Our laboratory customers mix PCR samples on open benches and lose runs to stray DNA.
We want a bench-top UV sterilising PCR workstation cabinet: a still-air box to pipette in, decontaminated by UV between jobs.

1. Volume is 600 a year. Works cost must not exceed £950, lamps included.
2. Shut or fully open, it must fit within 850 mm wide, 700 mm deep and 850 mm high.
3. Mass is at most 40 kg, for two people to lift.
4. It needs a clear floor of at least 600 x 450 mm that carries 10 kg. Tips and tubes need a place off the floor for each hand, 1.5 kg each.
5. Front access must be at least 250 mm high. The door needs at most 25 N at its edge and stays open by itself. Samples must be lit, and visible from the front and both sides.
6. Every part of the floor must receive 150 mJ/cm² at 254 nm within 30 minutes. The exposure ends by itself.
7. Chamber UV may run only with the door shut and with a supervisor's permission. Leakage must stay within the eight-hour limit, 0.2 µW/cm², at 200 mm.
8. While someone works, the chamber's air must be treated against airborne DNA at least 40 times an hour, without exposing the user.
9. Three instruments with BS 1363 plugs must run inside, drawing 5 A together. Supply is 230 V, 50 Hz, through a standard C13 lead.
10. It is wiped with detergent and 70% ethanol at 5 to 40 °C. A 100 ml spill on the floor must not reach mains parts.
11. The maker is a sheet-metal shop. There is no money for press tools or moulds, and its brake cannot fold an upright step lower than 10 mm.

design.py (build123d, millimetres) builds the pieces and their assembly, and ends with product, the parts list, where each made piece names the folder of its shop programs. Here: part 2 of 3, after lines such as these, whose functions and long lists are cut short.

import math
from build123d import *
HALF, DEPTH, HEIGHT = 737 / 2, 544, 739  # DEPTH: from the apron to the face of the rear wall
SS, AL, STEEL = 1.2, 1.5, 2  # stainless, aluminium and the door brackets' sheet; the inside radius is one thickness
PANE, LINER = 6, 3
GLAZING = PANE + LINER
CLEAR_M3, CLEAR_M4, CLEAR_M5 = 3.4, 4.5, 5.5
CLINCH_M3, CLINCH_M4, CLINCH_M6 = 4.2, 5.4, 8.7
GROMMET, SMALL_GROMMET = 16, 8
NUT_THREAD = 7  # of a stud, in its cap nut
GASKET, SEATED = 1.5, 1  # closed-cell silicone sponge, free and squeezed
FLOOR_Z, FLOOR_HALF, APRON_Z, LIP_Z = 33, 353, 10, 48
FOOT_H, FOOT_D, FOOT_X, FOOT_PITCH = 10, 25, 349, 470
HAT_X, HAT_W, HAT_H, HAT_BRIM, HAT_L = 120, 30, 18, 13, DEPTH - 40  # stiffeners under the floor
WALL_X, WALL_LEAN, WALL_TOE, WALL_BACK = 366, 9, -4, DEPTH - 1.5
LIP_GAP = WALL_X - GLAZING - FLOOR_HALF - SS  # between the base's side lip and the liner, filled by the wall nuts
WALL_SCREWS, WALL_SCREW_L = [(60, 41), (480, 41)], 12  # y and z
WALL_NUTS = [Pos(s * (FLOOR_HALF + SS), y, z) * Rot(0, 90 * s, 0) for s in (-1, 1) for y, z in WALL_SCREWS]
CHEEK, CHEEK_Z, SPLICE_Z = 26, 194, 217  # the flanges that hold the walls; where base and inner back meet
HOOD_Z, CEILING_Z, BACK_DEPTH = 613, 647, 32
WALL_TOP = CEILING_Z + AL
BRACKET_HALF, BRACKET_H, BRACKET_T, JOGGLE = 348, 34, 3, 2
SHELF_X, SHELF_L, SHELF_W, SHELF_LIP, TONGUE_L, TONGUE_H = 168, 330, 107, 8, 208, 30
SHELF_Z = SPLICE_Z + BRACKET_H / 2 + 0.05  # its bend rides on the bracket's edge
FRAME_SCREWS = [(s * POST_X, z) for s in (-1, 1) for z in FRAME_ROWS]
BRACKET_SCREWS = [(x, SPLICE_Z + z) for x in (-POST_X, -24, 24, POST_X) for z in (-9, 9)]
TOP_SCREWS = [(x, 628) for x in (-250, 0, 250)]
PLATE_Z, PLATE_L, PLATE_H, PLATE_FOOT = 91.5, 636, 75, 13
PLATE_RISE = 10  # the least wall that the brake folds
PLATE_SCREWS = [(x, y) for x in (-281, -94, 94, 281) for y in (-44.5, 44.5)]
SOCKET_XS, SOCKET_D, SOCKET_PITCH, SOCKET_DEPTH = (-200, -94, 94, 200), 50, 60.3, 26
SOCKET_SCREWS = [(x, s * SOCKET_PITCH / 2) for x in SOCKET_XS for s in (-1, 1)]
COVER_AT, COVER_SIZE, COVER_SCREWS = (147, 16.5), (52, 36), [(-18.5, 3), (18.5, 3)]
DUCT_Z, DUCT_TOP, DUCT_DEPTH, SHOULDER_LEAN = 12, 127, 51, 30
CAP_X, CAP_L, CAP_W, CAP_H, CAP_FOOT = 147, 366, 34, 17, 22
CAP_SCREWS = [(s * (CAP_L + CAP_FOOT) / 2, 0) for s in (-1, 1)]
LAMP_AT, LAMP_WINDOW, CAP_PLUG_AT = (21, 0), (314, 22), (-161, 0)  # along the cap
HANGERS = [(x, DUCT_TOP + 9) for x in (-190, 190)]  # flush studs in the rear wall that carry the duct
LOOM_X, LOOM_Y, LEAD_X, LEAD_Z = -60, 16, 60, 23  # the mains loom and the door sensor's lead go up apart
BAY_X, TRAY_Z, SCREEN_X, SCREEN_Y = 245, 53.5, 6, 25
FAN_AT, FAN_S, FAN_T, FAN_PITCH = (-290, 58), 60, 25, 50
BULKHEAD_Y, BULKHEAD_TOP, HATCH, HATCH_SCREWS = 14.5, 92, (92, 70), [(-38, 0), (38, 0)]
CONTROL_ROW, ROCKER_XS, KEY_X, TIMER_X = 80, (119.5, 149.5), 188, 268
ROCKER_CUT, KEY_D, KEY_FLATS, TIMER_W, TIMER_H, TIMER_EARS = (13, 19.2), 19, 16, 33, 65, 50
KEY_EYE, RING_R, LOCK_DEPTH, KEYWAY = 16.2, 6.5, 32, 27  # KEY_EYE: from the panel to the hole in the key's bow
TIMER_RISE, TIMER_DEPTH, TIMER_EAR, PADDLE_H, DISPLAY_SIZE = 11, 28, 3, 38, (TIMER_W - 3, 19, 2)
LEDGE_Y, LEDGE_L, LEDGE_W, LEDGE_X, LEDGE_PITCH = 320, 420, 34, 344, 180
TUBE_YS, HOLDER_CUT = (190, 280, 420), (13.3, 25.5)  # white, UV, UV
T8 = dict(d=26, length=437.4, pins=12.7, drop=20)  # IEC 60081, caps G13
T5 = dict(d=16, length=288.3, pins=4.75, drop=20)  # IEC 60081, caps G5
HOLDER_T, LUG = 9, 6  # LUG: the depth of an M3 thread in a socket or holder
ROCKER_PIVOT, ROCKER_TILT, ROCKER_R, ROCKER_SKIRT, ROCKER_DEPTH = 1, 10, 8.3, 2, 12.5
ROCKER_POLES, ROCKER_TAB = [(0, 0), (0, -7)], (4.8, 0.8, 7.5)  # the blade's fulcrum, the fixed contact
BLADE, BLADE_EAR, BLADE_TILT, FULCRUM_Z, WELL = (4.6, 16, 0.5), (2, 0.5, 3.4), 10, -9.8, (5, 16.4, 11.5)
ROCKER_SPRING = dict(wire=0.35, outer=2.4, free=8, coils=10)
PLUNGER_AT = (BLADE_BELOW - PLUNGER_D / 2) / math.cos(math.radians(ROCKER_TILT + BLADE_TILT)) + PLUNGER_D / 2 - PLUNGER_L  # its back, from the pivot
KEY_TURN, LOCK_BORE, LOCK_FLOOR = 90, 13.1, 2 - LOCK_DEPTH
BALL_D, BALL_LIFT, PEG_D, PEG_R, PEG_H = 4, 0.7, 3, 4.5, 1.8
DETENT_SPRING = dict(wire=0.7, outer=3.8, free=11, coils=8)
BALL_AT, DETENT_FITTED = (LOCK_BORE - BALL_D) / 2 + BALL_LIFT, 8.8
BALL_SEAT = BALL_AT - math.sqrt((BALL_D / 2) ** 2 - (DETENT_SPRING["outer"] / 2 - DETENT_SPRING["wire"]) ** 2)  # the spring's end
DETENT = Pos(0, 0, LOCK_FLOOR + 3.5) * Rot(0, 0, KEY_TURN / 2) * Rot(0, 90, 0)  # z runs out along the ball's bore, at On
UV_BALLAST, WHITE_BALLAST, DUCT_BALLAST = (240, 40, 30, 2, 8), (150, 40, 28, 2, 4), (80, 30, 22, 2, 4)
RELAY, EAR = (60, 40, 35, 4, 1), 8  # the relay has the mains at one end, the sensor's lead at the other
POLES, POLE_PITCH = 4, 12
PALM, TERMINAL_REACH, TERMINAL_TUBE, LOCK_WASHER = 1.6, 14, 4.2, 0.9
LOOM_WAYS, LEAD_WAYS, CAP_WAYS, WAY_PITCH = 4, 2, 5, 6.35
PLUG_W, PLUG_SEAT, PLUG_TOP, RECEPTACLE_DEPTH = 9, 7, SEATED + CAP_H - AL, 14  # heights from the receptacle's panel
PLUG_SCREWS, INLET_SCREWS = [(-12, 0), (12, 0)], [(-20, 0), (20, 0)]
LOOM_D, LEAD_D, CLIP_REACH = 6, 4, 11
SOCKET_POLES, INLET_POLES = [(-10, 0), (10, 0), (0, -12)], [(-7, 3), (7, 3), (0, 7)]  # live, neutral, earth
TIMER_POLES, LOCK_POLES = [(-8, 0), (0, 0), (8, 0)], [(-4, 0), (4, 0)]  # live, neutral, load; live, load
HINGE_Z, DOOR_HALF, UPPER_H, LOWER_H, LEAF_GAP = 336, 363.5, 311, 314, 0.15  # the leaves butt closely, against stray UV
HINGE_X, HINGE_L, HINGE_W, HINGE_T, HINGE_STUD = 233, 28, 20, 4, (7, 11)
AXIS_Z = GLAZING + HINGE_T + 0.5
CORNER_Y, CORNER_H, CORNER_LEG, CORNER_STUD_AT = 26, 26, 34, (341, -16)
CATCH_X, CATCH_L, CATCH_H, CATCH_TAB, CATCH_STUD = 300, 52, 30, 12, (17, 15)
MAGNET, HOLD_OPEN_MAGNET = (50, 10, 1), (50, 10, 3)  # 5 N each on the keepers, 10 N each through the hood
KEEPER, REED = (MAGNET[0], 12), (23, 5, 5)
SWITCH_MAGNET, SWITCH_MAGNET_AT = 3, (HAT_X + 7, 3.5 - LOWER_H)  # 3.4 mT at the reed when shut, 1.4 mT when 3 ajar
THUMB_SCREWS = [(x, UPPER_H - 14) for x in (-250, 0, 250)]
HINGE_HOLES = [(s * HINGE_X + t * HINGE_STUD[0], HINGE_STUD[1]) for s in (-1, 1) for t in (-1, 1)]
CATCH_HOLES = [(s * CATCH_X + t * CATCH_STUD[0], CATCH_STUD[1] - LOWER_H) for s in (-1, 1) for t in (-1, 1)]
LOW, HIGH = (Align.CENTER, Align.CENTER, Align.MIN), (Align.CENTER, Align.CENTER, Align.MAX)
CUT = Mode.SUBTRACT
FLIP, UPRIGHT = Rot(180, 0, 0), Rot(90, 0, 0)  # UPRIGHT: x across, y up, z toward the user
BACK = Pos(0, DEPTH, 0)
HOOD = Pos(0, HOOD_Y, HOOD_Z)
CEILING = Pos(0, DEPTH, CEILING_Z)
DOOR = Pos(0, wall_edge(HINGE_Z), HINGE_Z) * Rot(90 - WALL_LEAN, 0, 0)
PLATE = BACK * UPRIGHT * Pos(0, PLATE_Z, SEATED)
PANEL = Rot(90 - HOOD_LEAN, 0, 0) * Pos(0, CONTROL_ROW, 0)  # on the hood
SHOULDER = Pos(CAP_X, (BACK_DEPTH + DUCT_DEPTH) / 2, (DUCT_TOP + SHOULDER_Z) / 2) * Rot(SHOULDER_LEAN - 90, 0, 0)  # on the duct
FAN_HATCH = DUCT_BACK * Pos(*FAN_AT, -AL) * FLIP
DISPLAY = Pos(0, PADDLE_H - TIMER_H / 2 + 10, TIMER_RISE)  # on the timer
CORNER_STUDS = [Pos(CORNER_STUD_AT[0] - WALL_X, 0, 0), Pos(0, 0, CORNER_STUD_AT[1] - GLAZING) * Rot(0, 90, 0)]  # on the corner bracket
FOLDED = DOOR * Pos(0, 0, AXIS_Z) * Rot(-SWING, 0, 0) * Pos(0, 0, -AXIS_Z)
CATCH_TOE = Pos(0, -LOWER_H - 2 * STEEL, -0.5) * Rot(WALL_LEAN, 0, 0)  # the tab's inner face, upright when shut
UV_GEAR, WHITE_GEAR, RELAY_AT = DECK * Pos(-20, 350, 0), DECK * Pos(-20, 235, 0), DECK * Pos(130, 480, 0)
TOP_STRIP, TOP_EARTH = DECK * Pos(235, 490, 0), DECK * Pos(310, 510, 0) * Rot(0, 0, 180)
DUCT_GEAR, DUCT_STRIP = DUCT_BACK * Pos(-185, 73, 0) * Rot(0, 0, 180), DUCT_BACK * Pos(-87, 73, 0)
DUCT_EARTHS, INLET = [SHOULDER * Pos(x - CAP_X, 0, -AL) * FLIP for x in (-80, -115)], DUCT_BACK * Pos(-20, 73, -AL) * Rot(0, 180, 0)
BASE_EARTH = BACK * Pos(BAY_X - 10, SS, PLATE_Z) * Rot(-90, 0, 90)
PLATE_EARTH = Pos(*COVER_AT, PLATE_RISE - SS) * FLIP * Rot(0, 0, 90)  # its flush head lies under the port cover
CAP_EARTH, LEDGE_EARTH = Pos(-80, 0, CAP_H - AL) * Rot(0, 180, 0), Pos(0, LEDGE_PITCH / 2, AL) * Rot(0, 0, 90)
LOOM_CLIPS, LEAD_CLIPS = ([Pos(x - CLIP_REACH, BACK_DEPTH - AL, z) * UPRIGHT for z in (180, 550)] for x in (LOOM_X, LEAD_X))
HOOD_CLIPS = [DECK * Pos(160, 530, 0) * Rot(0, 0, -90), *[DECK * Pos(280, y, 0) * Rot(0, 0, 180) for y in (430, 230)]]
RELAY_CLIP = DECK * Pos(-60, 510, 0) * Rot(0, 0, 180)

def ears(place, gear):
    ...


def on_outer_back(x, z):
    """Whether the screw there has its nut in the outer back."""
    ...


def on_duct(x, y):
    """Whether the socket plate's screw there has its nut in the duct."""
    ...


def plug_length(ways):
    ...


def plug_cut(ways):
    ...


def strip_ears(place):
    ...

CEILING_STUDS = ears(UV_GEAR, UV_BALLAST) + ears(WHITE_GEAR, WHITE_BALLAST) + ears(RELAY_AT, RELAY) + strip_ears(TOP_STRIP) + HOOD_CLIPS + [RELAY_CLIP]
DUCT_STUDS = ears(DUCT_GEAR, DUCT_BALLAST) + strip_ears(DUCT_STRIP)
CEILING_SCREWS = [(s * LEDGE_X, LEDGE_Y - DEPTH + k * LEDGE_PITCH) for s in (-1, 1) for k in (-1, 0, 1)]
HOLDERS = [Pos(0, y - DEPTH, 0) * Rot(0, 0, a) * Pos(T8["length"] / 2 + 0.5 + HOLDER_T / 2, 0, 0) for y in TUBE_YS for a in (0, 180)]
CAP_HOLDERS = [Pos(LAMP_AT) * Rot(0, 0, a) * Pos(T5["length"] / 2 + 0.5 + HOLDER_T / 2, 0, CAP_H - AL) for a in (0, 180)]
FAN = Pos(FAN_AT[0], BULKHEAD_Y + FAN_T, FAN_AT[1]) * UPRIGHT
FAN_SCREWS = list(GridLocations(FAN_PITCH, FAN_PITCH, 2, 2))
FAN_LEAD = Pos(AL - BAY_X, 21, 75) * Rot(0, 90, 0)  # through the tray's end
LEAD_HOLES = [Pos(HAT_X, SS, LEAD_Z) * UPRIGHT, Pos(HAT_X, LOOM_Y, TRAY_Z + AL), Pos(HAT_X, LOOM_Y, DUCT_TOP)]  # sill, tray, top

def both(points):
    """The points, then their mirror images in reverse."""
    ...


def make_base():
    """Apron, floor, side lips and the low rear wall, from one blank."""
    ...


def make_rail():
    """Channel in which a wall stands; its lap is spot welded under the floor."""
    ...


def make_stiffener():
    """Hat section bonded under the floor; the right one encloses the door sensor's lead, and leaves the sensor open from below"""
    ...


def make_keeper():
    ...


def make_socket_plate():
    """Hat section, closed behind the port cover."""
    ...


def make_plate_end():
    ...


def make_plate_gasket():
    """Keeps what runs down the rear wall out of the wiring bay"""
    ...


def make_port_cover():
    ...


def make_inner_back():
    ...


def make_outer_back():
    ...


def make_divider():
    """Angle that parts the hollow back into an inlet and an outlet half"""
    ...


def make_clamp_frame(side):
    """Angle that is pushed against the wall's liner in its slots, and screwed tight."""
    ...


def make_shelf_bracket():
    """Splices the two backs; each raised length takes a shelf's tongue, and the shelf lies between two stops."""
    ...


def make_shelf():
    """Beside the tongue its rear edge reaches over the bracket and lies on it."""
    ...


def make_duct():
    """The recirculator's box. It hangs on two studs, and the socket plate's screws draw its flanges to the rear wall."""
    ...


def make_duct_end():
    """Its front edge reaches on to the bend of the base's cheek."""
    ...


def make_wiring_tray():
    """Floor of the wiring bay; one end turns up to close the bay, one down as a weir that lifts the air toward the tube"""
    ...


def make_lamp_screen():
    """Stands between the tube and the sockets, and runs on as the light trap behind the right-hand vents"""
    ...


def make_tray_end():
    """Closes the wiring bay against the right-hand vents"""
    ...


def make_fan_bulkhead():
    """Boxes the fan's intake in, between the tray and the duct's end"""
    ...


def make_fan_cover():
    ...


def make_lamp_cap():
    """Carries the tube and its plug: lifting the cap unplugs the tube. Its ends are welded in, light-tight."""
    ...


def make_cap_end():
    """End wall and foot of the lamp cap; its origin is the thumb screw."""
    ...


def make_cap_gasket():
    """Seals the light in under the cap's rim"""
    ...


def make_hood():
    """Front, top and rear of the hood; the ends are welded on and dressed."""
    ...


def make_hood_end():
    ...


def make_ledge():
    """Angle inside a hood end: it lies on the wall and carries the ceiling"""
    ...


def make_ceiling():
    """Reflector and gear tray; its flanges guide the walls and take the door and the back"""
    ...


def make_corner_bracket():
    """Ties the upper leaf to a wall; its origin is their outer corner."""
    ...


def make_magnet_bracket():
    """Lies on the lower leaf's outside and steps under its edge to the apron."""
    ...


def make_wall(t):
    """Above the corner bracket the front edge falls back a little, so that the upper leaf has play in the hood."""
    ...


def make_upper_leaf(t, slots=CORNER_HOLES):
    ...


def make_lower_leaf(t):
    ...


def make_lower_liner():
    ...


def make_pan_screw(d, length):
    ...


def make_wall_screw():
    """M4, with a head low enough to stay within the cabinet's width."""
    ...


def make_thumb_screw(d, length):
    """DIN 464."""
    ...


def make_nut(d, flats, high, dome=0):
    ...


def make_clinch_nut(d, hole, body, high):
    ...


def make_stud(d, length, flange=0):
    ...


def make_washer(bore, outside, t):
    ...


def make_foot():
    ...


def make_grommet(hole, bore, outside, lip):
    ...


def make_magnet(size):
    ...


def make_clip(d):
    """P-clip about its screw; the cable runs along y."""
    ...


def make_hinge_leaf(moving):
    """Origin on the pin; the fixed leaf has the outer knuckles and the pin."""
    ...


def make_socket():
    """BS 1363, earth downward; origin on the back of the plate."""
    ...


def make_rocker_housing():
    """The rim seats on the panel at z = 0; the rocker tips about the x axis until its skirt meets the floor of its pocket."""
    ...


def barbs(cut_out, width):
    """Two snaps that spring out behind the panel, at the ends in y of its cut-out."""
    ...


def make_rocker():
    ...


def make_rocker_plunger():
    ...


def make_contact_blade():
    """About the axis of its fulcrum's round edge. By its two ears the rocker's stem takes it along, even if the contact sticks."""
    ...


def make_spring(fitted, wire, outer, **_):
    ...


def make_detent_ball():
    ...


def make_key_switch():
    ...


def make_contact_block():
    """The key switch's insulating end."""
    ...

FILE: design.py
def make_lock_plug():
    """At On."""
    with BuildPart() as plug:
        with Locations((0, 0, 4)):
            Cylinder(6.5, LOCK_DEPTH + 2, align=HIGH)
            Box(1.9, 8.1, KEYWAY, align=HIGH, mode=CUT)
        with Locations(DETENT * Pos(0, 0, BALL_SEAT - DETENT_FITTED)):
            Cylinder(BALL_D / 2 + 0.03, LOCK_BORE, align=LOW, mode=CUT)
        with Locations(Rot(0, 0, KEY_TURN / 2) * Pos(PEG_R, 0, LOCK_FLOOR)):
            Cylinder(PEG_D / 2, PEG_H, align=HIGH)
    return plug.part


def make_key():
    """About the hole in its bow, pointing to -y."""
    with BuildPart() as key:
        with BuildSketch() as outline:
            Polygon(*both([(-4, 4.5), (-6, 0), (-10.5, -1), (-9, -11.5), (-4, -12), (-3.5, -20), (-3.5, -26), (-2, -28),
                           (-3.5, -31), (-2, -33), (-3, -36), (-0.5, -39)]), align=None)
            fillet(outline.vertices().filter_by_position(Axis.Y, -11.7, 5), 1.5)
            Circle(2.75, mode=CUT)
        extrude(amount=0.9, both=True)
    return key.part


def make_key_ring():
    with BuildPart() as ring:
        Torus(RING_R, 0.6)
    return ring.part


def make_timer():
    """Its nose comes through the panel from behind."""
    with BuildPart() as timer:
        with BuildSketch(Plane.XY.offset(-AL)):
            RectangleRounded(TIMER_W, TIMER_H, 2)
        extrude(amount=AL + TIMER_RISE)
        fillet(timer.faces().sort_by(Axis.Z)[-1].edges(), 1.5)
        with Locations((0, 0, -AL)):
            Box(TIMER_W + 6, TIMER_H, TIMER_DEPTH, align=HIGH)
            Box(TIMER_EARS + 12, 16, TIMER_EAR, align=HIGH)
            with GridLocations(TIMER_EARS, 0, 2, 1):
                CounterBoreHole(2.4, 3.3, 1.2)
        with Locations((0, (PADDLE_H - TIMER_H) / 2, TIMER_RISE)):
            Box(TIMER_W, PADDLE_H, 4, align=HIGH, mode=CUT)  # bed of the paddle
            Cylinder(4.1, 10, align=HIGH, mode=CUT)
        with Locations(DISPLAY):
            Box(*DISPLAY_SIZE, align=HIGH, mode=CUT)
        with Locations((0, 0, -AL - TIMER_DEPTH)), Locations(*TIMER_POLES):
            Hole(1.25, 5)
    return timer.part


def make_timer_display():
    with BuildPart() as display:
        Box(*DISPLAY_SIZE, align=HIGH)
        with Locations((0, 2)):
            Box(22, 10, 0.5, align=HIGH, mode=CUT)
    return display.part


def make_timer_paddle():
    with BuildPart() as paddle:
        with BuildSketch():
            RectangleRounded(TIMER_W, PADDLE_H - 0.4, 1.5)
        extrude(amount=-3)
        fillet(paddle.faces().sort_by(Axis.Z)[-1].edges(), 1)
        Cylinder(4, 9, align=HIGH)
        with Locations((0, -5, 19)):
            Sphere(20.2, rotation=(90, 0, 0), mode=CUT)  # dish for the finger
    return paddle.part


def make_tube(d, length, pins, **_):
    with BuildPart() as tube:
        with Locations(Rot(0, 90, 0)):
            Cylinder(d / 2, length)
            with GridLocations(0, pins, 1, 2):
                Cylinder(1.2, length + 14)
    return tube.part


def make_holder(d, pins, drop, **_):
    """Twist-lock holder hanging from z = 0, its tube toward -x: G13 pushes through its panel, G5 is screwed on."""
    wide = 0.45 * d + 11
    with BuildPart() as holder:
        with BuildSketch(Plane.YZ):
            with Locations((0, -drop)):
                Circle(wide / 2)
            with Locations((0, -drop / 2)):
                Rectangle(wide, drop)
        extrude(amount=HOLDER_T / 2, both=True)
        with BuildSketch(Plane.YZ.offset(-HOLDER_T / 2)), Locations((0, -drop)):
            Circle(pins / 2 + 1.2)
            Circle(pins / 2 - 1.2, mode=CUT)
            with Locations((0, -wide / 4)):
                Rectangle(2.6, wide)  # the pins go in here, and turn a quarter
        extrude(amount=7.5, mode=CUT)
        if pins == T8["pins"]:
            Box(HOLDER_CUT[0] + 3, HOLDER_CUT[1] + 3, 2, align=HIGH)
            Box(HOLDER_CUT[0] - 0.3, HOLDER_CUT[1] - 0.3, 12, align=LOW)
            add(barbs(HOLDER_CUT[1], 6), rotation=(180, 0, 0))
        else:
            with Locations((-HOLDER_T, 0)):
                Box(HOLDER_T, wide, LUG, align=HIGH)
                Hole(1.5, LUG)
        with Locations(*holder_poles(pins)):
            Hole(1, 2)
    return holder.part


def holder_poles(pins):
    return [Pos(0, 4 * s, 12) if pins == T8["pins"] else Pos(0, 9 * s, -LUG / 2) * Rot(-90 * s, 0, 0) for s in (-1, 1)]


def gear_poles(gear, end):
    """Terminals at the supply end (+1) or the load end (-1) of a ballast or relay."""
    count = gear[3] if end > 0 else gear[4]
    return [Pos(end * gear[0] / 2, 4 * (k - (count - 1) / 2), gear[2] - 6) * Rot(0, end * 90, 0) for k in range(count)]


def make_gear(gear):
    with BuildPart() as case:
        Box(*gear[:3], align=LOW)
        chamfer(case.edges().filter_by(Axis.X).group_by(Axis.Z)[-1], 2)
        Box(gear[0] + 4 * EAR, gear[1], 2, align=LOW)
        with Locations(*ears(Location(), gear)):
            Hole(CLEAR_M4 / 2)
        with Locations(*gear_poles(gear, 1), *gear_poles(gear, -1)):
            Hole(1.25, 5)
    return case.part


def strip_pole(k, side):
    return Pos((k - (POLES - 1) / 2) * POLE_PITCH, side * 10, 7) * Rot(-side * 90, 0, 0)


def make_terminal_strip():
    with BuildPart() as strip:
        Box(POLES * POLE_PITCH + 4 * EAR, 12, 2, align=LOW)
        with GridLocations(POLE_PITCH, 0, POLES, 1):
            Box(POLE_PITCH - 1, 20, 15, align=LOW)
            with Locations((0, -5, 15), (0, 5, 15)):
                Hole(2.25, 3)
        with Locations(*strip_ears(Location())):
            Hole(CLEAR_M4 / 2)
        with Locations(*[strip_pole(k, s) for k in range(POLES) for s in (-1, 1)]):
            Hole(2, 6)
    return strip.part


def make_ring_terminal():
    with BuildPart() as terminal:
        with BuildSketch():
            Circle(4)
            with Locations((4.5, 0)):
                Rectangle(9, 3.4)
            Circle(2.15, mode=CUT)
        extrude(amount=PALM)
        with Locations(Pos(TERMINAL_REACH, 0, TERMINAL_TUBE / 2) * Rot(0, 90, 0)):
            Cylinder(TERMINAL_TUBE / 2, 7, align=HIGH)
            Cylinder(1.3, 7, align=HIGH, mode=CUT)
    return terminal.part


def ways_along(ways):
    return [(WAY_PITCH * (k - (ways - 1) / 2), 0) for k in range(ways)]


def plug_poles(ways):
    """The wires leave a plug to its two sides in turn."""
    return [Pos(x, s * PLUG_W / 2, PLUG_SEAT + 2.5) * Rot(-90 * s, 0, 0) for (x, _), s in zip(ways_along(ways), (1, -1, 1, -1, 1))]


def make_receptacle(ways):
    """The live half, snapped into a panel at z = 0; its contacts lie deep in their holes."""
    length = plug_length(ways)
    with BuildPart() as receptacle:
        Box(length + 2, PLUG_W + 3, 1.5, align=LOW)
        add(barbs(plug_cut(ways)[1], 6))
        with Locations((0, 0, PLUG_SEAT)):
            Box(length, PLUG_W, PLUG_SEAT + RECEPTACLE_DEPTH, align=HIGH)
            Box(3, PLUG_W + 1.4, 2, align=HIGH)  # catch for a latch
            with Locations(*ways_along(ways)):
                CounterSinkHole(1.1, 2, 9)
        with Locations((0, 0, -RECEPTACLE_DEPTH)), Locations(*ways_along(ways)):
            Hole(1.25, 5)
    return receptacle.part


def make_plug(ways, latched=True):
    """The half with the pins: latched to its receptacle, or screwed to a cover, where its middle pin is the earth and leads."""
    with BuildPart() as plug:
        with Locations((0, 0, PLUG_SEAT)):
            Box(plug_length(ways), PLUG_W, PLUG_TOP - PLUG_SEAT, align=LOW)
            for x, _ in ways_along(ways):
                with Locations((x, 0)):
                    Cylinder(1, 5 if x else 8, align=HIGH)
        if latched:
            with BuildSketch(Plane.YZ.offset(-1.5)), Locations((PLUG_W / 2, PLUG_SEAT)):
                Polygon((0, 9), (0, 7), (0.8, 7), (0.8, -2.05), (0.1, -2.05), (0.8, -4.5), (1.8, -4.5), (1.8, 9), align=None)
            mirror(extrude(amount=3), about=Plane.XZ)
        else:
            with Locations((0, 0, PLUG_TOP)), Locations(*PLUG_SCREWS):
                Hole(1.5, LUG + 1.5)
        with Locations(*plug_poles(ways)):
            Hole(1.1, 2)
    return plug.part


def make_inlet():
    """IEC 60320 C14 with a fuse drawer; the earth pin leads by 3."""
    with BuildPart() as inlet:
        with BuildSketch():
            RectangleRounded(31, 36, 2)
            SlotCenterPoint((0, 0), INLET_SCREWS[1], 10)
            with Locations(*INLET_SCREWS):
                Circle(CLEAR_M3 / 2, mode=CUT)
        extrude(amount=3)
        Box(27.1, 31.6, 24, align=HIGH)
        with BuildSketch(Plane.XY.offset(3)):
            Polygon(*both([(12.3, -3.3), (12.3, 8.3), (7.3, 13.3)]), align=None)
        extrude(amount=-16.5, mode=CUT)
        with Locations((0, -10.2, 3)):
            Box(24, 8, 1, align=HIGH, mode=CUT)
        for (x, y), pin in zip(INLET_POLES, (13.5, 13.5, 16.5)):
            with Locations((x, y, -14)):
                Box(2, 4, pin, align=LOW)
            with Locations((x, y, -24)):
                Box(0.8, 6.3, 8, align=HIGH)
    return inlet.part


def make_reed_switch():
    with BuildPart() as switch:
        Box(*REED, align=HIGH)
        chamfer(switch.edges().filter_by(Axis.X), 0.8)
    return switch.part


def make_fan_frame():
    with BuildPart() as frame:
        with BuildSketch():
            RectangleRounded(FAN_S, FAN_S, 4)
            Circle(FAN_S / 2 - 1.5, mode=CUT)
            with Locations(*FAN_SCREWS):
                Circle(2.15, mode=CUT)
        extrude(amount=FAN_T)
        with Locations((0, 0, FAN_T)):
            Cylinder(14, 3, align=HIGH)
            with PolarLocations(0, 2, angular_range=180):
                Box(FAN_S - 1, 3, 3, align=HIGH)  # struts
            Cylinder(1.5, 15, align=HIGH)
    return frame.part


def make_fan_rotor():
    with BuildPart() as rotor:
        with Locations((0, 0, FAN_T / 2 - 1)):
            Cylinder(14, FAN_T - 6)
            with PolarLocations(19, 7):
                Box(14, 18, 1, rotation=(50, 0, 0))
        with Locations((0, 0, FAN_T - 15)):
            Cylinder(1.55, 15, align=LOW, mode=CUT)
    return rotor.part


if __name__ == "__main__":
    SIDES, SWITCHES = (-1, 1), [(1, "fan"), (2, "light")]
    wall_face = BACK * UPRIGHT
    controls, shoulder, plate_face = HOOD * PANEL, BACK * SHOULDER, PLATE * Pos(0, 0, PLATE_RISE)
    cap, hatch, fan = shoulder * Pos(0, 0, SEATED), BACK * FAN_HATCH, BACK * FAN
    duct_tube = cap * Pos(*LAMP_AT, CAP_H - AL - T5["drop"])
    cover = plate_face * Pos(*COVER_AT)
    lock = controls * Pos(KEY_X, 0, 0)
    timer = controls * Pos(TIMER_X, 0, 0)
    timer_ears = [timer * Pos(s * TIMER_EARS / 2, 0, -AL) * FLIP for s in SIDES]
    paddle = timer * Pos(0, (PADDLE_H - TIMER_H) / 2, TIMER_RISE)
    rockers = [controls * Pos(x, 0, 0) for x in ROCKER_XS]
    pivots = [p * Pos(0, 0, ROCKER_PIVOT) * Rot(ROCKER_TILT, 0, 0) for p in rockers]
    plungers = [p * Pos(0, 0, -PLUNGER_AT) for p in pivots]
    blades = [p * Pos(0, 0, FULCRUM_Z) * Rot(-BLADE_TILT, 0, 0) for p in rockers]
    ball, ball_seat, spring_seat = (lock * DETENT * Pos(0, 0, z) for z in (BALL_AT, BALL_SEAT, BALL_SEAT - DETENT_FITTED))
    ring = Pos((lock * Pos(0, 0, KEY_EYE)).position) * Rot(0, 0, 45) * UPRIGHT * Pos(0, -RING_R - 1.2, 0)
    spare = Pos((ring * Pos(0, -RING_R - 1.2, 0)).position) * UPRIGHT
    reed = Pos(HAT_X, SS, FLOOR_Z - SS - REED[1] / 2) * UPRIGHT
    sockets = [plate_face * Pos(x, 0, -SS) for x in SOCKET_XS]
    corners = [DOOR * Pos(s * WALL_X, CORNER_Y, GLAZING) * Rot(0, 0, 90 - 90 * s) for s in SIDES]
    corner_studs = [c * p * Pos(0, 0, -GLAZING) for c in corners for p in CORNER_STUDS]
    feet = [Pos(s * FOOT_X, DEPTH / 2 + t * FOOT_PITCH / 2, FOOT_H) for s in SIDES for t in SIDES]
    studs = {"Duct": [BACK * p for p in DUCT_STUDS], "Ceiling": [CEILING * p for p in CEILING_STUDS], "Outer back": [BACK * p for p in LOOM_CLIPS + LEAD_CLIPS]}
    gear_studs, hangers = sum(studs.values(), []), [wall_face * Pos(p) * FLIP for p in HANGERS]
    loom_clips, lead_clips = ([*[BACK * p for p in back], *[CEILING * p for p in top]] for back, top in ((LOOM_CLIPS, HOOD_CLIPS), (LEAD_CLIPS, [RELAY_CLIP])))
    ledges = [Pos(s * LEDGE_X, LEDGE_Y, WALL_TOP) * Rot(0, 0, 90 - 90 * s) for s in SIDES]
    earths = [*[BACK * p for p in DUCT_EARTHS], BASE_EARTH, cap * CAP_EARTH, CEILING * TOP_EARTH, ledges[1] * LEDGE_EARTH, PLATE * PLATE_EARTH]
    earthed = ("Duct-1", "Duct-1", "Base-1", "Lamp cap-1", "Ceiling-1", "Ledge-2", "Socket plate-1")
    loom_plug, lead_plug, cap_plug = BACK * Pos(LOOM_X, LOOM_Y, HOOD_Z), BACK * Pos(LEAD_X, LOOM_Y, HOOD_Z), shoulder * Pos(CAP_PLUG_AT)
    rest_row = Plane(controls).to_local_coords((FOLDED * Pos(0, CATCH_H - LOWER_H, GLAZING + STEEL)).position).Y  # where the brackets meet the hood; a magnet behind it holds each
    hinge_studs = [DOOR * Pos(x, y, 0) for x, y in HINGE_HOLES] + [FOLDED * Pos(x, -y, 0) for x, y in HINGE_HOLES]
    catch_studs = [FOLDED * Pos(x, y, 0) for x, y in CATCH_HOLES]
    magnets = [FOLDED * Pos(s * CATCH_X, 0, 0) * CATCH_TOE * Pos(0, MAGNET[1] / 2 - CATCH_TAB, 0) for s in SIDES]
    plate_nuts = {kind: [wall_face * Pos(x, PLATE_Z + y) for x, y in PLATE_SCREWS if on_duct(x, y) == kind] for kind in (True, False)}
    lead_holes, fan_lead = [BACK * p for p in LEAD_HOLES], BACK * FAN_LEAD
    back_screws = BRACKET_SCREWS + FRAME_SCREWS

    def behind(place, depth):
        """The seat of a nut at that depth under a screw's head."""
        return place * Pos(0, 0, -depth) * FLIP

    nuts = {  # clinch nuts, by the piece that they are pressed into
        "Base": [behind(wall_face * Pos(x, z), SS) for x, z in back_screws if z < SPLICE_Z and not on_outer_back(x, z)] + [behind(p, SS) for p in plate_nuts[False]],
        "Inner back": [behind(wall_face * Pos(x, z), SS) for x, z in back_screws if z > SPLICE_Z and not on_outer_back(x, z)],
        "Outer back": [behind(wall_face * Pos(x, z), SS + AL) for x, z in back_screws if on_outer_back(x, z)],
        "Duct": [behind(p, SS + AL) for p in plate_nuts[True]] + [behind(face * Pos(p), AL) for face, at in ((shoulder, CAP_SCREWS), (hatch, HATCH_SCREWS)) for p in at],
        "Fan bulkhead": [fan * p * Pos(0, 0, FAN_T + AL) for p in FAN_SCREWS],
        "Ledge": [CEILING * Pos(x, y, 2 * AL) for x, y in CEILING_SCREWS],
        "Ceiling": [behind(wall_face * Pos(p), SS + AL) for p in TOP_SCREWS] + [DOOR * Pos(x, y, GLAZING + AL) for x, y in THUMB_SCREWS]}

    rail, keeper, shelf, duct_end, hood_end, ledge = make_rail(), make_keeper(), make_shelf(), make_duct_end(), make_hood_end(), make_ledge()
    wall, wall_liner, corner_bracket, magnet_bracket = make_wall(PANE), make_wall(LINER), make_corner_bracket(), make_magnet_bracket()
    screw, small_screw, fan_screw, stiffener = make_pan_screw(4, 8), make_pan_screw(3, 8), make_pan_screw(4, 30), make_stiffener()
    port_screw, cap_screw, door_screw = make_thumb_screw(3, 6), make_thumb_screw(4, 8), make_thumb_screw(4, 16)
    clinch, small_clinch, foot_nut = make_clinch_nut(4, CLINCH_M4, 7.9, 2), make_clinch_nut(3, CLINCH_M3, 6.3, 1.5), make_clinch_nut(6, CLINCH_M6, 11, 4)
    stud, catch_stud, weld_stud, small_grommet = make_stud(4, 10), make_stud(5, STEEL + GLAZING + NUT_THREAD), make_stud(4, 8, 5.5), make_grommet(SMALL_GROMMET, 5, 12, 1.8)
    nut, cap_nut, lock_washer = make_nut(4, 7, 3.2), make_nut(5, 8, 5, 10.5), make_washer(4.1, 7.6, LOCK_WASHER)
    foot, socket, magnet, strip, terminal = make_foot(), make_socket(), make_magnet(MAGNET), make_terminal_strip(), make_ring_terminal()
    fixed_leaf, moving_leaf, rocker_housing, rocker = make_hinge_leaf(False), make_hinge_leaf(True), make_rocker_housing(), make_rocker()
    plunger, rocker_spring, blade = make_rocker_plunger(), make_spring(PLUNGER_AT, **ROCKER_SPRING), make_contact_blade()
    tube, holder, small_holder = make_tube(**T8), make_holder(**T8), make_holder(**T5)
    plate_end, cap_end, key, hold_open = make_plate_end(), make_cap_end(), make_key(), make_magnet(HOLD_OPEN_MAGNET)
    loom_clip, lead_clip, sideways = make_clip(LOOM_D), make_clip(LEAD_D), Plane.YZ.location
    wall_nut, wall_screw = make_clinch_nut(4, CLINCH_M4, 7.9, LIP_GAP), make_wall_screw()

    assembly = Compound(children=[
        Location() * make_base(),  # Base
        *[Pos(s * FOOT_X, DEPTH / 2, FOOT_H) * Rot(0, 0, 90 - 90 * s) * rail for s in SIDES],  # Rail
        *[Pos(s * CATCH_X, 2 * SS, APRON_Z + KEEPER[1] / 2) * UPRIGHT * keeper for s in SIDES],  # Keeper
        *[Pos(s * HAT_X, DEPTH / 2, FLOOR_Z - SS) * stiffener for s in SIDES],  # Floor stiffener
        *[p * Pos(0, 0, SS) * foot_nut for p in feet],  # Foot nut
        *[p * foot for p in feet],  # Foot
        reed * make_reed_switch(),  # Reed switch
        PLATE * make_socket_plate(),  # Socket plate
        *[PLATE * Pos(s * (PLATE_L - SS) / 2, 0, 0) * plate_end for s in SIDES],  # Plate end
        wall_face * Pos(0, PLATE_Z) * make_plate_gasket(),  # Plate gasket
        *[p * socket for p in sockets],  # Mains socket
        *[plate_face * Pos(p) * small_screw for p in SOCKET_SCREWS],  # Socket screw
        *[behind(cover * Pos(p), SS) * small_clinch for p in COVER_SCREWS],  # Port nut
        cover * make_port_cover(),  # Port cover
        *[cover * Pos(x, y, SS) * port_screw for x, y in COVER_SCREWS],  # Port thumb screw
        *[PLATE * Pos(x, y, SS) * screw for x, y in PLATE_SCREWS],  # Plate screw
        BACK * make_duct(),  # Duct
        *[BACK * Pos(s * (HALF - AL / 2), 0, 0) * duct_end for s in SIDES],  # Duct end
        *[p * stud for p in hangers],  # Duct stud
        *[p * Pos(0, 0, SS + AL) * nut for p in hangers],  # Duct nut
        BACK * make_wiring_tray(),  # Wiring tray
        BACK * Pos(BAY_X, 0, 0) * make_tray_end(),  # Tray end
        BACK * make_lamp_screen(),  # Lamp screen
        BACK * make_fan_bulkhead(),  # Fan bulkhead
        fan * make_fan_frame(),  # Fan frame
        fan * make_fan_rotor(),  # Fan rotor
        *[fan * p * FLIP * fan_screw for p in FAN_SCREWS],  # Fan screw
        hatch * make_fan_cover(),  # Fan cover
        *[hatch * Pos(x, y, AL) * screw for x, y in HATCH_SCREWS],  # Fan cover screw

        BACK * DUCT_GEAR * make_gear(DUCT_BALLAST),  # Duct ballast
        BACK * INLET * make_inlet(),  # Mains inlet
        *[behind(BACK * INLET * Pos(p), AL) * small_clinch for p in INLET_SCREWS],  # Inlet nut
        *[BACK * INLET * Pos(x, y, 3) * small_screw for x, y in INLET_SCREWS],  # Inlet screw
        cap_plug * make_receptacle(CAP_WAYS),  # Cap receptacle
        shoulder * make_cap_gasket(),  # Cap gasket
        cap * make_lamp_cap(),  # Lamp cap
        *[cap * Pos(p) * Rot(0, 0, 90 - 90 * s) * cap_end for s, p in zip(SIDES, CAP_SCREWS)],  # Cap end
        cap_plug * make_plug(CAP_WAYS, latched=False),  # Cap plug
        *[cap_plug * Pos(x, y, PLUG_TOP + AL) * small_screw for x, y in PLUG_SCREWS],  # Plug screw
        *[cap * p * small_holder for p in CAP_HOLDERS],  # Duct lamp holder
        *[cap * p * Pos(-HOLDER_T, 0, AL) * small_screw for p in CAP_HOLDERS],  # Holder screw
        duct_tube * make_tube(**T5),  # Duct UV lamp
        *[cap * Pos(x, y, AL) * cap_screw for x, y in CAP_SCREWS],  # Cap thumb screw
        BACK * make_outer_back(),  # Outer back
        BACK * make_divider(),  # Divider
        loom_plug * make_receptacle(LOOM_WAYS),  # Loom connector
        loom_plug * make_plug(LOOM_WAYS),  # Loom plug
        lead_plug * make_receptacle(LEAD_WAYS),  # Sensor connector
        lead_plug * make_plug(LEAD_WAYS),  # Sensor plug
        *[p * loom_clip for p in loom_clips],  # Loom clip
        *[p * lead_clip for p in lead_clips],  # Lead clip
        BACK * make_inner_back(),  # Inner back
        BACK * Pos(0, 0, SPLICE_Z) * make_shelf_bracket(),  # Shelf bracket
        *[wall_face * Pos(x, z, BRACKET_T) * screw for x, z in BRACKET_SCREWS],  # Bracket screw
        *[BACK * Pos(s * SHELF_X, 0, SHELF_Z) * shelf for s in SIDES],  # Shelf
        *[Pos(x, 0, 0) * sideways * wall for x in (-WALL_X, WALL_X - PANE)],  # Side wall
        *[Pos(x, 0, 0) * sideways * wall_liner for x in (PANE - WALL_X, WALL_X - GLAZING)],  # Wall liner
        *[p * wall_nut for p in WALL_NUTS],  # Wall nut
        *[p * Pos(0, 0, LIP_GAP + GLAZING) * wall_screw for p in WALL_NUTS],  # Wall screw
        BACK * make_clamp_frame(-1),  # Left clamp frame
        BACK * make_clamp_frame(1),  # Right clamp frame
        *[wall_face * Pos(x, z, SS) * screw for x, z in FRAME_SCREWS],  # Frame screw
        HOOD * make_hood(),  # Hood
        *[HOOD * Pos(s * (HALF - AL / 2), 0, 0) * hood_end for s in SIDES],  # Hood end
        *[p * ledge for p in ledges],  # Ledge
        *[controls * Pos(s * CATCH_X, rest_row + HOLD_OPEN_MAGNET[1] / 2, -AL) * hold_open for s in SIDES],  # Hold-open magnet
        CEILING * make_ceiling(),  # Ceiling
        *[CEILING * Pos(p) * FLIP * screw for p in CEILING_SCREWS],  # Ceiling screw
        *[wall_face * Pos(p) * screw for p in TOP_SCREWS],  # Hood screw
        *[p * rocker_housing for p in rockers],  # Rocker switch
        *[p * rocker for p in pivots],  # Rocker
        *[p * plunger for p in plungers],  # Rocker plunger
        *[p * rocker_spring for p in plungers],  # Rocker spring
        *[p * blade for p in blades],  # Contact blade
        lock * make_key_switch(),  # Key switch
        lock * Pos(0, 0, -LOCK_DEPTH) * make_contact_block(),  # Contact block
        behind(lock, AL) * make_nut(KEY_D, 22, 3),  # Key switch nut
        lock * make_lock_plug(),  # Lock plug
        ball * make_detent_ball(),  # Detent ball
        spring_seat * make_spring(DETENT_FITTED, **DETENT_SPRING),  # Detent spring
        lock * Pos(0, 0, KEY_EYE) * sideways * key,  # Key
        ring * make_key_ring(),  # Key ring
        spare * key,  # Spare key
        timer * make_timer(),  # Timer
        timer * DISPLAY * make_timer_display(),  # Timer display
        paddle * make_timer_paddle(),  # Timer button
        *[p * weld_stud for p in timer_ears],  # Timer stud
        *[p * Pos(0, 0, TIMER_EAR) * nut for p in timer_ears],  # Timer nut
        *[CEILING * p * holder for p in HOLDERS],  # Lamp holder
        Pos(0, TUBE_YS[0], CEILING_Z - T8["drop"]) * tube,  # White lamp
        *[Pos(0, y, CEILING_Z - T8["drop"]) * tube for y in TUBE_YS[1:]],  # UV lamp
        CEILING * UV_GEAR * make_gear(UV_BALLAST),  # UV ballast
        CEILING * WHITE_GEAR * make_gear(WHITE_BALLAST),  # White ballast
        CEILING * RELAY_AT * make_gear(RELAY),  # Interlock relay
        *[p * strip for p in (BACK * DUCT_STRIP, CEILING * TOP_STRIP)],  # Terminal strip
        *[p * Pos(0, 0, -AL) * stud for p in gear_studs],  # Gear stud
        *[p * Pos(0, 0, 2) * nut for p in gear_studs],  # Gear nut
        *[p * Pos(0, 0, -SS if host in ("Base-1", "Socket plate-1") else -AL) * stud for p, host in zip(earths, earthed)],  # Earth stud
        *[p * terminal for p in earths],  # Earth terminal
        *[p * Pos(0, 0, PALM) * lock_washer for p in earths],  # Lock washer
        *[p * Pos(0, 0, PALM + LOCK_WASHER) * nut for p in earths],  # Earth nut
        BACK * Pos(LOOM_X, LOOM_Y, DUCT_TOP) * make_grommet(GROMMET, 12, 21, 2),  # Grommet
        *[p * small_grommet for p in (*lead_holes, fan_lead)],  # Small grommet
        DOOR * Pos(0, 0, LINER) * make_upper_leaf(PANE),  # Upper leaf
        DOOR * make_upper_leaf(LINER),  # Upper liner
        FOLDED * Pos(0, 0, LINER) * make_lower_leaf(PANE),  # Lower leaf
        FOLDED * make_lower_liner(),  # Lower liner
        FOLDED * Pos(SWITCH_MAGNET_AT) * make_stud(SWITCH_MAGNET, LINER),  # Switch magnet
        *[DOOR * Pos(p) * FLIP * door_screw for p in THUMB_SCREWS],  # Door thumb screw
        *[DOOR * Pos(s * HINGE_X, 0, AXIS_Z) * fixed_leaf for s in SIDES],  # Hinge fixed leaf
        *[FOLDED * Pos(s * HINGE_X, 0, AXIS_Z) * moving_leaf for s in SIDES],  # Hinge moving leaf
        *[p * FLIP * cap_nut for p in hinge_studs + catch_studs + corner_studs],  # Cap nut
        *[FOLDED * Pos(s * CATCH_X, 0, 0) * magnet_bracket for s in SIDES],  # Magnet bracket
        *[p * Pos(0, 0, GLAZING + STEEL) * FLIP * catch_stud for p in catch_studs + corner_studs],  # Bracket stud
        magnets[0] * magnet,  # Left catch magnet
        magnets[1] * magnet,  # Right catch magnet
        *[p * corner_bracket for p in corners],  # Corner bracket
        *[p * clinch for seats in nuts.values() for p in seats],  # Clinch nut
    ])

    # Wiring: 1 mm2, earth 1.5 mm2, insulated with FEP against the UV; tabs take sleeved push-on terminals.
    # The door sensor runs on the relay's isolated 24 V, in a sheathed lead. A terminal is a place whose z points along the wire that leaves it.
    def wire(colour, start, end, *via, lane=DEPTH + 21.5, lead=6):
        """Runs straight from corner to corner: over the gear in the hood, along a lane in the wiring bay"""
        def out(terminal):
            p = (terminal * Pos(0, 0, lead)).position
            turn = Vector(p.X, p.Y, CEILING_Z + 46) if p.Z > HOOD_Z else Vector(p.X, lane, p.Z) if lane and p.Z < DUCT_TOP else p
            return [terminal.position, p] + [turn] * ((turn - p).length > 2)
        path, through = out(start) + [Vector(p) for p in via] + out(end)[::-1], []
        for p, q in zip(path, path[1:]):
            ease = (q - p).normalized() * min(3, (q - p).length / 3)
            through += [["frame", p + ease, ease.normalized()], ["frame", q - ease, ease.normalized()]]
        through[0][1], through[-1][1] = path[0], path[-1]
        return {"d": {"green": 2.2, "grey": LEAD_D}.get(colour, 1.8), "finish": colour + " plastic", "through": through}

    def bundled(place, k):
        """Where the k-th wire of a bundle enters and leaves a grommet; the first six lie round the middle."""
        return [(place * Rot(0, 0, 60 * k) * Pos(1.9 * (k < 6), 0, z)).position for z in (-9, 9)]

    def clipped(clips, k=6, d=LOOM_D):
        return [p for clip in clips for p in bundled(clip * Pos(CLIP_REACH, 0, d / 2 + 1) * Rot(-90, 0, 0), k)]

    def in_bay(x, z, y=21.5):
        return x, DEPTH + y, z

    def poles(place, spots, depth):
        return [place * Pos(x, y, -depth) * FLIP for x, y in spots]

    def gear_ends(place, gear):
        return [[place * p for p in gear_poles(gear, end)] for end in (1, -1)]

    def plug_ends(place, ways):
        return poles(place, ways_along(ways), RECEPTACLE_DEPTH), [place * p for p in plug_poles(ways)]

    COLOURS = ("brown", "blue", "green", "black")  # the strips' poles: live, neutral, earth, recirculator
    low_in, low_out, top_in, top_out = ([p * strip_pole(k, side) for k in range(POLES)] for p, side in (
        (BACK * DUCT_STRIP, -1), (BACK * DUCT_STRIP, 1), (CEILING * TOP_STRIP, 1), (CEILING * TOP_STRIP, -1)))
    inlet = poles(BACK * INLET, INLET_POLES, 32)
    supply_earth, duct_earth, base_earth, cap_earth, ceiling_earth, hood_earth, plate_earth = (
        p * Pos(TERMINAL_REACH, 0, TERMINAL_TUBE / 2) * Rot(0, 90, 0) for p in earths)
    (loom_in, loom_out), (cap_in, cap_out), (_, lead_out) = plug_ends(loom_plug, LOOM_WAYS), plug_ends(cap_plug, CAP_WAYS), plug_ends(lead_plug, LEAD_WAYS)
    outlets = [poles(p, SOCKET_POLES, SOCKET_DEPTH) for p in sockets]
    fan_switch, light_switch = (poles(p, ROCKER_POLES, ROCKER_DEPTH + ROCKER_TAB[2]) for p in rockers)
    key_switch, clock = poles(lock, LOCK_POLES, LOCK_DEPTH + 17), poles(timer, TIMER_POLES, AL + TIMER_DEPTH)
    fan_poles = [fan * Pos(FAN_S / 2, y, FAN_T - 6) * Rot(0, 90, 0) for y in (15, 18)]
    relay, relay_sensor = gear_ends(CEILING * RELAY_AT, RELAY)
    uv_in, uv_out = gear_ends(CEILING * UV_GEAR, UV_BALLAST)
    white_in, white_out = gear_ends(CEILING * WHITE_GEAR, WHITE_BALLAST)
    duct_in, duct_out = gear_ends(BACK * DUCT_GEAR, DUCT_BALLAST)
    lamp_pins = [CEILING * h * p for h in HOLDERS for p in holder_poles(T8["pins"])]
    cap_pins, lamp_ways = [cap * h * p for h in CAP_HOLDERS for p in holder_poles(T5["pins"])], (1, 0, 4, 3)
    to_panel = [clipped(loom_clips[3:], k) for k in range(7)]
    cables = [
        *[wire(c, a, b, in_bay(-50, 62 + 12 * k, 3 + 4 * k), lane=DEPTH + 3 + 4 * k) for k, (c, a, b) in enumerate(zip(COLOURS, inlet, [*low_in[:2], supply_earth]))],
        wire("green", duct_earth, low_out[2]), wire("green", base_earth, low_in[2], in_bay(BAY_X - 10, 60), in_bay(-50, 60)),
        *[wire("green", top_out[2], p) for p in (ceiling_earth, hood_earth)],
        # sockets, with slack for their plate to come away
        *[wire(COLOURS[k], low_out[k], outlets[0][k], in_bay(-40, 110 + 3 * k)) for k in range(3)],
        *[wire(COLOURS[k], a[k], b[k], in_bay((a[k].position.X + b[k].position.X) / 2, 100 + 3 * k)) for a, b in zip(outlets, outlets[1:]) for k in range(3)],
        wire("green", outlets[-1][2], plate_earth),
        # up the hollow back, and on into the hood with slack to plug in
        *[wire(c, low_out[k], loom_in[k], *bundled(BACK * Pos(LOOM_X, LOOM_Y, DUCT_TOP), k), *clipped(loom_clips[:2], k)) for k, c in enumerate(COLOURS)],
        *[wire(c, loom_out[k], top_in[k], *clipped(loom_clips[2:3], k)) for k, c in enumerate(COLOURS)],
        # recirculator; its tube is fed through the cap's plug alone
        wire("brown", top_out[0], fan_switch[0], *to_panel[0]), wire("black", top_out[3], fan_switch[1], *to_panel[1]),
        wire("black", low_in[3], duct_in[0]), wire("blue", low_in[1], duct_in[1]),
        *[wire(COLOURS[k], p, low_in[k], *[(fan_lead * Pos(0, y, z)).position for z in (-4, 8)]) for k, p, y in ((3, fan_poles[0], -1), (1, fan_poles[1], 1))],
        *[wire("white", p, cap_in[k], in_bay(-120, 96 + 2 * k)) for p, k in zip(duct_out, lamp_ways)], wire("green", low_out[2], cap_in[2]),
        *[wire("white", cap_out[k], p, (cap * Pos(-140, 12 * (-1) ** k, 9)).position, lane=None, lead=3) for p, k in zip(cap_pins, lamp_ways)],
        wire("green", cap_out[2], cap_earth, *[(cap * Pos(x, 12, 13)).position for x in (-140, -104)], lane=None, lead=3),
        # white light
        wire("brown", fan_switch[0], light_switch[0]), wire("brown", light_switch[1], white_in[0]), wire("blue", top_out[1], white_in[1], *to_panel[2]),
        # chamber UV: key, timer and door relay in series
        wire("brown", top_out[0], key_switch[0], *to_panel[3]), wire("brown", key_switch[1], clock[0]), wire("blue", top_out[1], clock[1], *to_panel[4]),
        wire("brown", relay[0], clock[2], *to_panel[5]), wire("blue", top_out[1], relay[1]),
        wire("brown", relay[2], uv_in[0]), wire("blue", relay[3], uv_in[1]),
        *[wire("white", a, b) for a, b in zip(white_out + uv_out, lamp_pins)],
        # door sensor: inside the stiffener, up through the duct and the hollow back
        wire("grey", behind(reed, REED[2]), behind(lead_plug, RECEPTACLE_DEPTH), (HAT_X, 30, LEAD_Z), *bundled(lead_holes[0], 6)[::-1],
             *bundled(lead_holes[1], 6), *bundled(lead_holes[2], 6), *clipped(lead_clips[:2], d=LEAD_D), lane=None),
        wire("grey", lead_out[0], relay_sensor[0], *clipped(lead_clips[2:], d=LEAD_D))]

    def copies(name, last, first=1):
        return [f"{name}-{k}" for k in range(first, last + 1)]

    def along(place, x=0, y=0, z=0):
        """A move given in that place's axes."""
        return (place * Pos(x, y, z)).position - place.position

    def put(names, *path):
        return {"put": [names] if isinstance(names, str) else names, **({"path": list(path)} if path else {})}

    def group(name, *steps):
        return {"group": name, "steps": list(steps)}

    def earthing(numbers, *path):
        return [put([f"{name}-{k}" for k in numbers], *path) for name in ("Earth terminal", "Lock washer", "Earth nut")]

    def twist(name, place, *path):
        return {**put(name, *path), "turn": {"at": place.position, "axis": [1, 0, 0], "angle": 90}}

    def made(folder, material, finish):
        return {"folder": folder, "material": material, "finish": finish}

    def unit(name, material, finish, grams, *threads):
        return {"bought": name, "material": material, "finish": finish, "grams": grams, **({"threads": list(threads)} if threads else {})}

    def coil(wire, outer, free, coils):
        """The steel spring inside a bought switch."""
        rate = 81500 * wire ** 4 / (8 * (outer - wire) ** 3 * coils)
        return f"compression spring {wire} x {outer} x {free}, free length {free}, {coils} active coils, {rate:.1f} N/mm"

    def thread(d, pitch, start, end, male=True):
        return {"male": male, "d": d, "pitch": pitch, "from": start, "to": end}

    def hinge_threads(way):
        return [thread(5, 0.8, (x, way * HINGE_STUD[1], -AXIS_Z + GLAZING), (x, way * HINGE_STUD[1], -AXIS_Z - NUT_THREAD)) for x in (-HINGE_STUD[0], HINGE_STUD[0])]

    numbers = iter(range(1, 100))
    pressed = {host: [f"Clinch nut-{next(numbers)}" for _ in seats] for host, seats in nuts.items()}
    numbers = iter(range(1, 100))
    studded = {host: [next(numbers) for _ in places] for host, places in studs.items()}
    gear_stud, gear_nut = ({host: [f"Gear {kind}-{k}" for k in studded[host]] for host in studs} for kind in ("stud", "nut"))
    STAINLESS, TURNED, ALUMINIUM = ("stainless steel 304", "stainless steel"), ("stainless steel 303", "stainless steel"), "aluminium 5052-H32"
    HARDENED = {"material": "hardened stainless steel", "finish": "stainless steel"}  # clinch parts made for 304 sheet, to 92 HRB
    BLUE, GREY, BLACK, WHITE = "#292370 paint", "#d3d7d1 paint", "black paint", "white plastic"
    ROCKER = "white snap-in rocker switch 15 x 21, single pole, 250 V 10 A, operating force 3 N, with its " + coil(**ROCKER_SPRING)
    LOCK, TIMER = "key lock switch 19 mm, 2 positions, 250 V 4 A, operating torque 200 N mm, with two keys and its " + coil(**DETENT_SPRING), "digital countdown timer switch 230 V 10 A, 33 x 65"
    HINGE, BLOWER = "hinge 28 x 40 with four studs M5 x 16", "EC mains axial fan 60 x 60 x 25, 230 V 5 W, 40 m3/h, 70 Pa"
    UP, DOWN, FRONT, REAR = (0, 0, 150), (0, 0, -150), (0, -700, 0), (0, 150, 0)
    OUT_OF_CHAMBER = (0, 0, -80), FRONT
    catches = ["Left catch magnet-1", "Right catch magnet-1"]
    door_tab = (magnets[1] * Pos(0, 0, STEEL)).position

    product = {
        "name": "UV sterilising PCR workstation",
        "yearly": 600,
        "pieces": {
            "Base": made("base", *STAINLESS), "Rail": made("rail", *STAINLESS), "Keeper": made("keeper", "stainless steel 430", "stainless steel"),
            "Floor stiffener": made("floor_stiffener", *STAINLESS), "Socket plate": made("socket_plate", *STAINLESS), "Port cover": made("port_cover", *STAINLESS),
            "Plate end": made("plate_end", *STAINLESS), "Plate gasket": made("plate_gasket", "foam", "grey rubber"), "Cap gasket": made("cap_gasket", "foam", "grey rubber"),
            "Inner back": made("inner_back", *STAINLESS), "Shelf bracket": made("shelf_bracket", *STAINLESS), "Shelf": made("shelf", *STAINLESS),
            "Left clamp frame": made("left_clamp_frame", *STAINLESS), "Right clamp frame": made("right_clamp_frame", *STAINLESS),
            **{name: made(name.lower().replace(" ", "_"), ALUMINIUM, GREY) for name in (
                "Duct", "Duct end", "Wiring tray", "Tray end", "Lamp screen", "Fan bulkhead", "Fan cover", "Lamp cap", "Cap end", "Outer back", "Divider")},
            "Hood": made("hood", ALUMINIUM, BLUE), "Hood end": made("hood_end", ALUMINIUM, BLUE), "Ledge": made("ledge", ALUMINIUM, BLUE),
            "Ceiling": made("ceiling", ALUMINIUM, "aluminium"),
            "Corner bracket": made("corner_bracket", "steel DC01", BLACK), "Magnet bracket": made("magnet_bracket", "steel DC01", BLACK),
            **{name: made(name.lower().replace(" ", "_"), "PC", "clear") for name in (
                "Side wall", "Wall liner", "Upper leaf", "Upper liner", "Lower leaf", "Lower liner")},
            **{name: {"bought": "ISO7045 M4x8", "finish": "stainless steel"} for name in (
                "Plate screw", "Bracket screw", "Frame screw", "Ceiling screw", "Hood screw", "Fan cover screw")},
            **{name: {"bought": "ISO7045 M3x8", "finish": "stainless steel"} for name in ("Socket screw", "Holder screw", "Plug screw", "Inlet screw")},
            "Fan screw": {"bought": "ISO7045 M4x30"},  # set with thread lock
            "Cap nut": unit("black nylon cap nut M5, 8 x 10.5", "PA6", "black plastic", 0.4, thread(5, 0.8, (0, 0, 0), (0, 0, 8), False)),  # 0.3 N m: 11 MPa on the liners
            "Foot nut": {"bought": "CLINCH M6", **HARDENED},
            "Wall nut": unit("clinch nut M4 for 304 sheet, turned 2.8 high", "hardened stainless steel", "stainless steel", 0.9,
                             thread(4, 0.7, (0, 0, LIP_GAP), (0, 0, -0.9), False)),
            "Wall screw": unit("flanged button head screw M4 x 12, head 9.4 x 2.2, with nylon patch", *STAINLESS, 2.2,
                               thread(4, 0.7, (0, 0, 0), (0, 0, -WALL_SCREW_L))),  # 0.2 N m: 10 MPa on the liners
            "Clinch nut": {"bought": "CLINCH M4", **HARDENED}, "Port nut": {"bought": "CLINCH M3", **HARDENED},
            "Inlet nut": {"bought": "CLINCH M3"}, "Duct stud": {"bought": "STUD M4x10", **HARDENED}, "Duct nut": {"bought": "ISO4032 M4"},
            "Gear stud": {"bought": "STUD M4x10"}, "Earth stud": {"bought": "STUD M4x10", **HARDENED}, "Bracket stud": {"bought": "STUD M5x18", "finish": BLACK},
            "Gear nut": {"bought": "ISO4032 M4"}, "Earth nut": {"bought": "ISO4032 M4"}, "Timer nut": {"bought": "ISO4032 M4"},
            "Timer stud": unit("aluminium weld stud M4 x 8, ISO 13918 PT", "aluminium", "aluminium", 0.3, thread(4, 0.7, (0, 0, 2), (0, 0, 8))),
            "Port thumb screw": unit("knurled thumb screw M3 x 6, with collar, head 12 x 7.5", *TURNED, 3.7, thread(3, 0.5, (0, 0, 0), (0, 0, -6))),
            "Cap thumb screw": unit("knurled thumb screw M4 x 8, with collar, head 16 x 9.5", *TURNED, 8.3, thread(4, 0.7, (0, 0, 0), (0, 0, -8))),
            "Door thumb screw": unit("knurled thumb screw M4 x 16, with collar, head 16 x 9.5", *TURNED, 9, thread(4, 0.7, (0, 0, 0), (0, 0, -16))),
            "Foot": unit("rubber foot with stud 25 x 10, M6 x 18, 28 kg", "rubber", "black rubber", 14, thread(6, 1, (0, 0, 0), (0, 0, 18))),  # the stud is steel
            "Grommet": {**unit("rubber grommet for a 16 mm hole, 16 x 12, 1.5 mm panel", "rubber", "black rubber", 1.4), "flexible": True},
            "Small grommet": {**unit("rubber grommet for an 8 mm hole, 8 x 5, 1.5 mm panel", "rubber", "black rubber", 0.5), "flexible": True},
            "Hinge fixed leaf": unit(HINGE, "PA6-GF30", "black plastic", 9, *hinge_threads(1)),
            "Hinge moving leaf": unit(HINGE, "PA6-GF30", "black plastic", 8, *hinge_threads(-1)),
            "Left catch magnet": unit("block magnet 50 x 10 x 1, neodymium N35, epoxy coated", "neodymium", BLACK, 3.8),
            "Right catch magnet": unit("block magnet 50 x 10 x 1, neodymium N35, nickel plated", "neodymium", "nickel", 3.8),
            "Switch magnet": unit("disc magnet 3 x 3, neodymium N35, nickel plated", "neodymium", "nickel", 0.16),
            "Hold-open magnet": unit("block magnet 50 x 10 x 3, neodymium N35, nickel plated", "neodymium", "nickel", 11),
            "Loom connector": unit("snap-in receptacle, 4 ways, 600 V 9 A, for panels to 1.7 mm", "PA6", WHITE, 6),
            "Loom plug": unit("latching plug, 4 ways, 600 V 9 A", "PA6", WHITE, 4),
            "Sensor connector": unit("snap-in receptacle, 2 ways, 600 V 9 A, for panels to 1.7 mm", "PA6", WHITE, 3),
            "Sensor plug": unit("latching plug, 2 ways, 600 V 9 A", "PA6", WHITE, 2),
            "Cap receptacle": unit("touch-proof snap-in receptacle, 5 ways, 600 V 9 A, for panels to 1.7 mm", "PBT-GF30 V0", "black plastic", 8),
            "Cap plug": unit("screw-on blind-mate plug, 5 ways, 600 V 9 A, leading earth", "PBT-GF30 V0", "black plastic", 6,
                             *[thread(3, 0.5, (x, y, PLUG_TOP), (x, y, PLUG_TOP - LUG - 1.5), False) for x, y in PLUG_SCREWS]),
            "Loom clip": unit("black nylon P-clip for a 6 mm cable, screw hole M4", "PA6", "black plastic", 0.6),
            "Lead clip": unit("black nylon P-clip for a 4 mm cable, screw hole M4", "PA6", "black plastic", 0.5),
            "Reed switch": unit("potted reed switch 23 x 5 x 5 with a sheathed twin lead, 24 V, normally open, closes at 2.2 mT, opens at 1.4 mT", "PA6", "black plastic", 2),
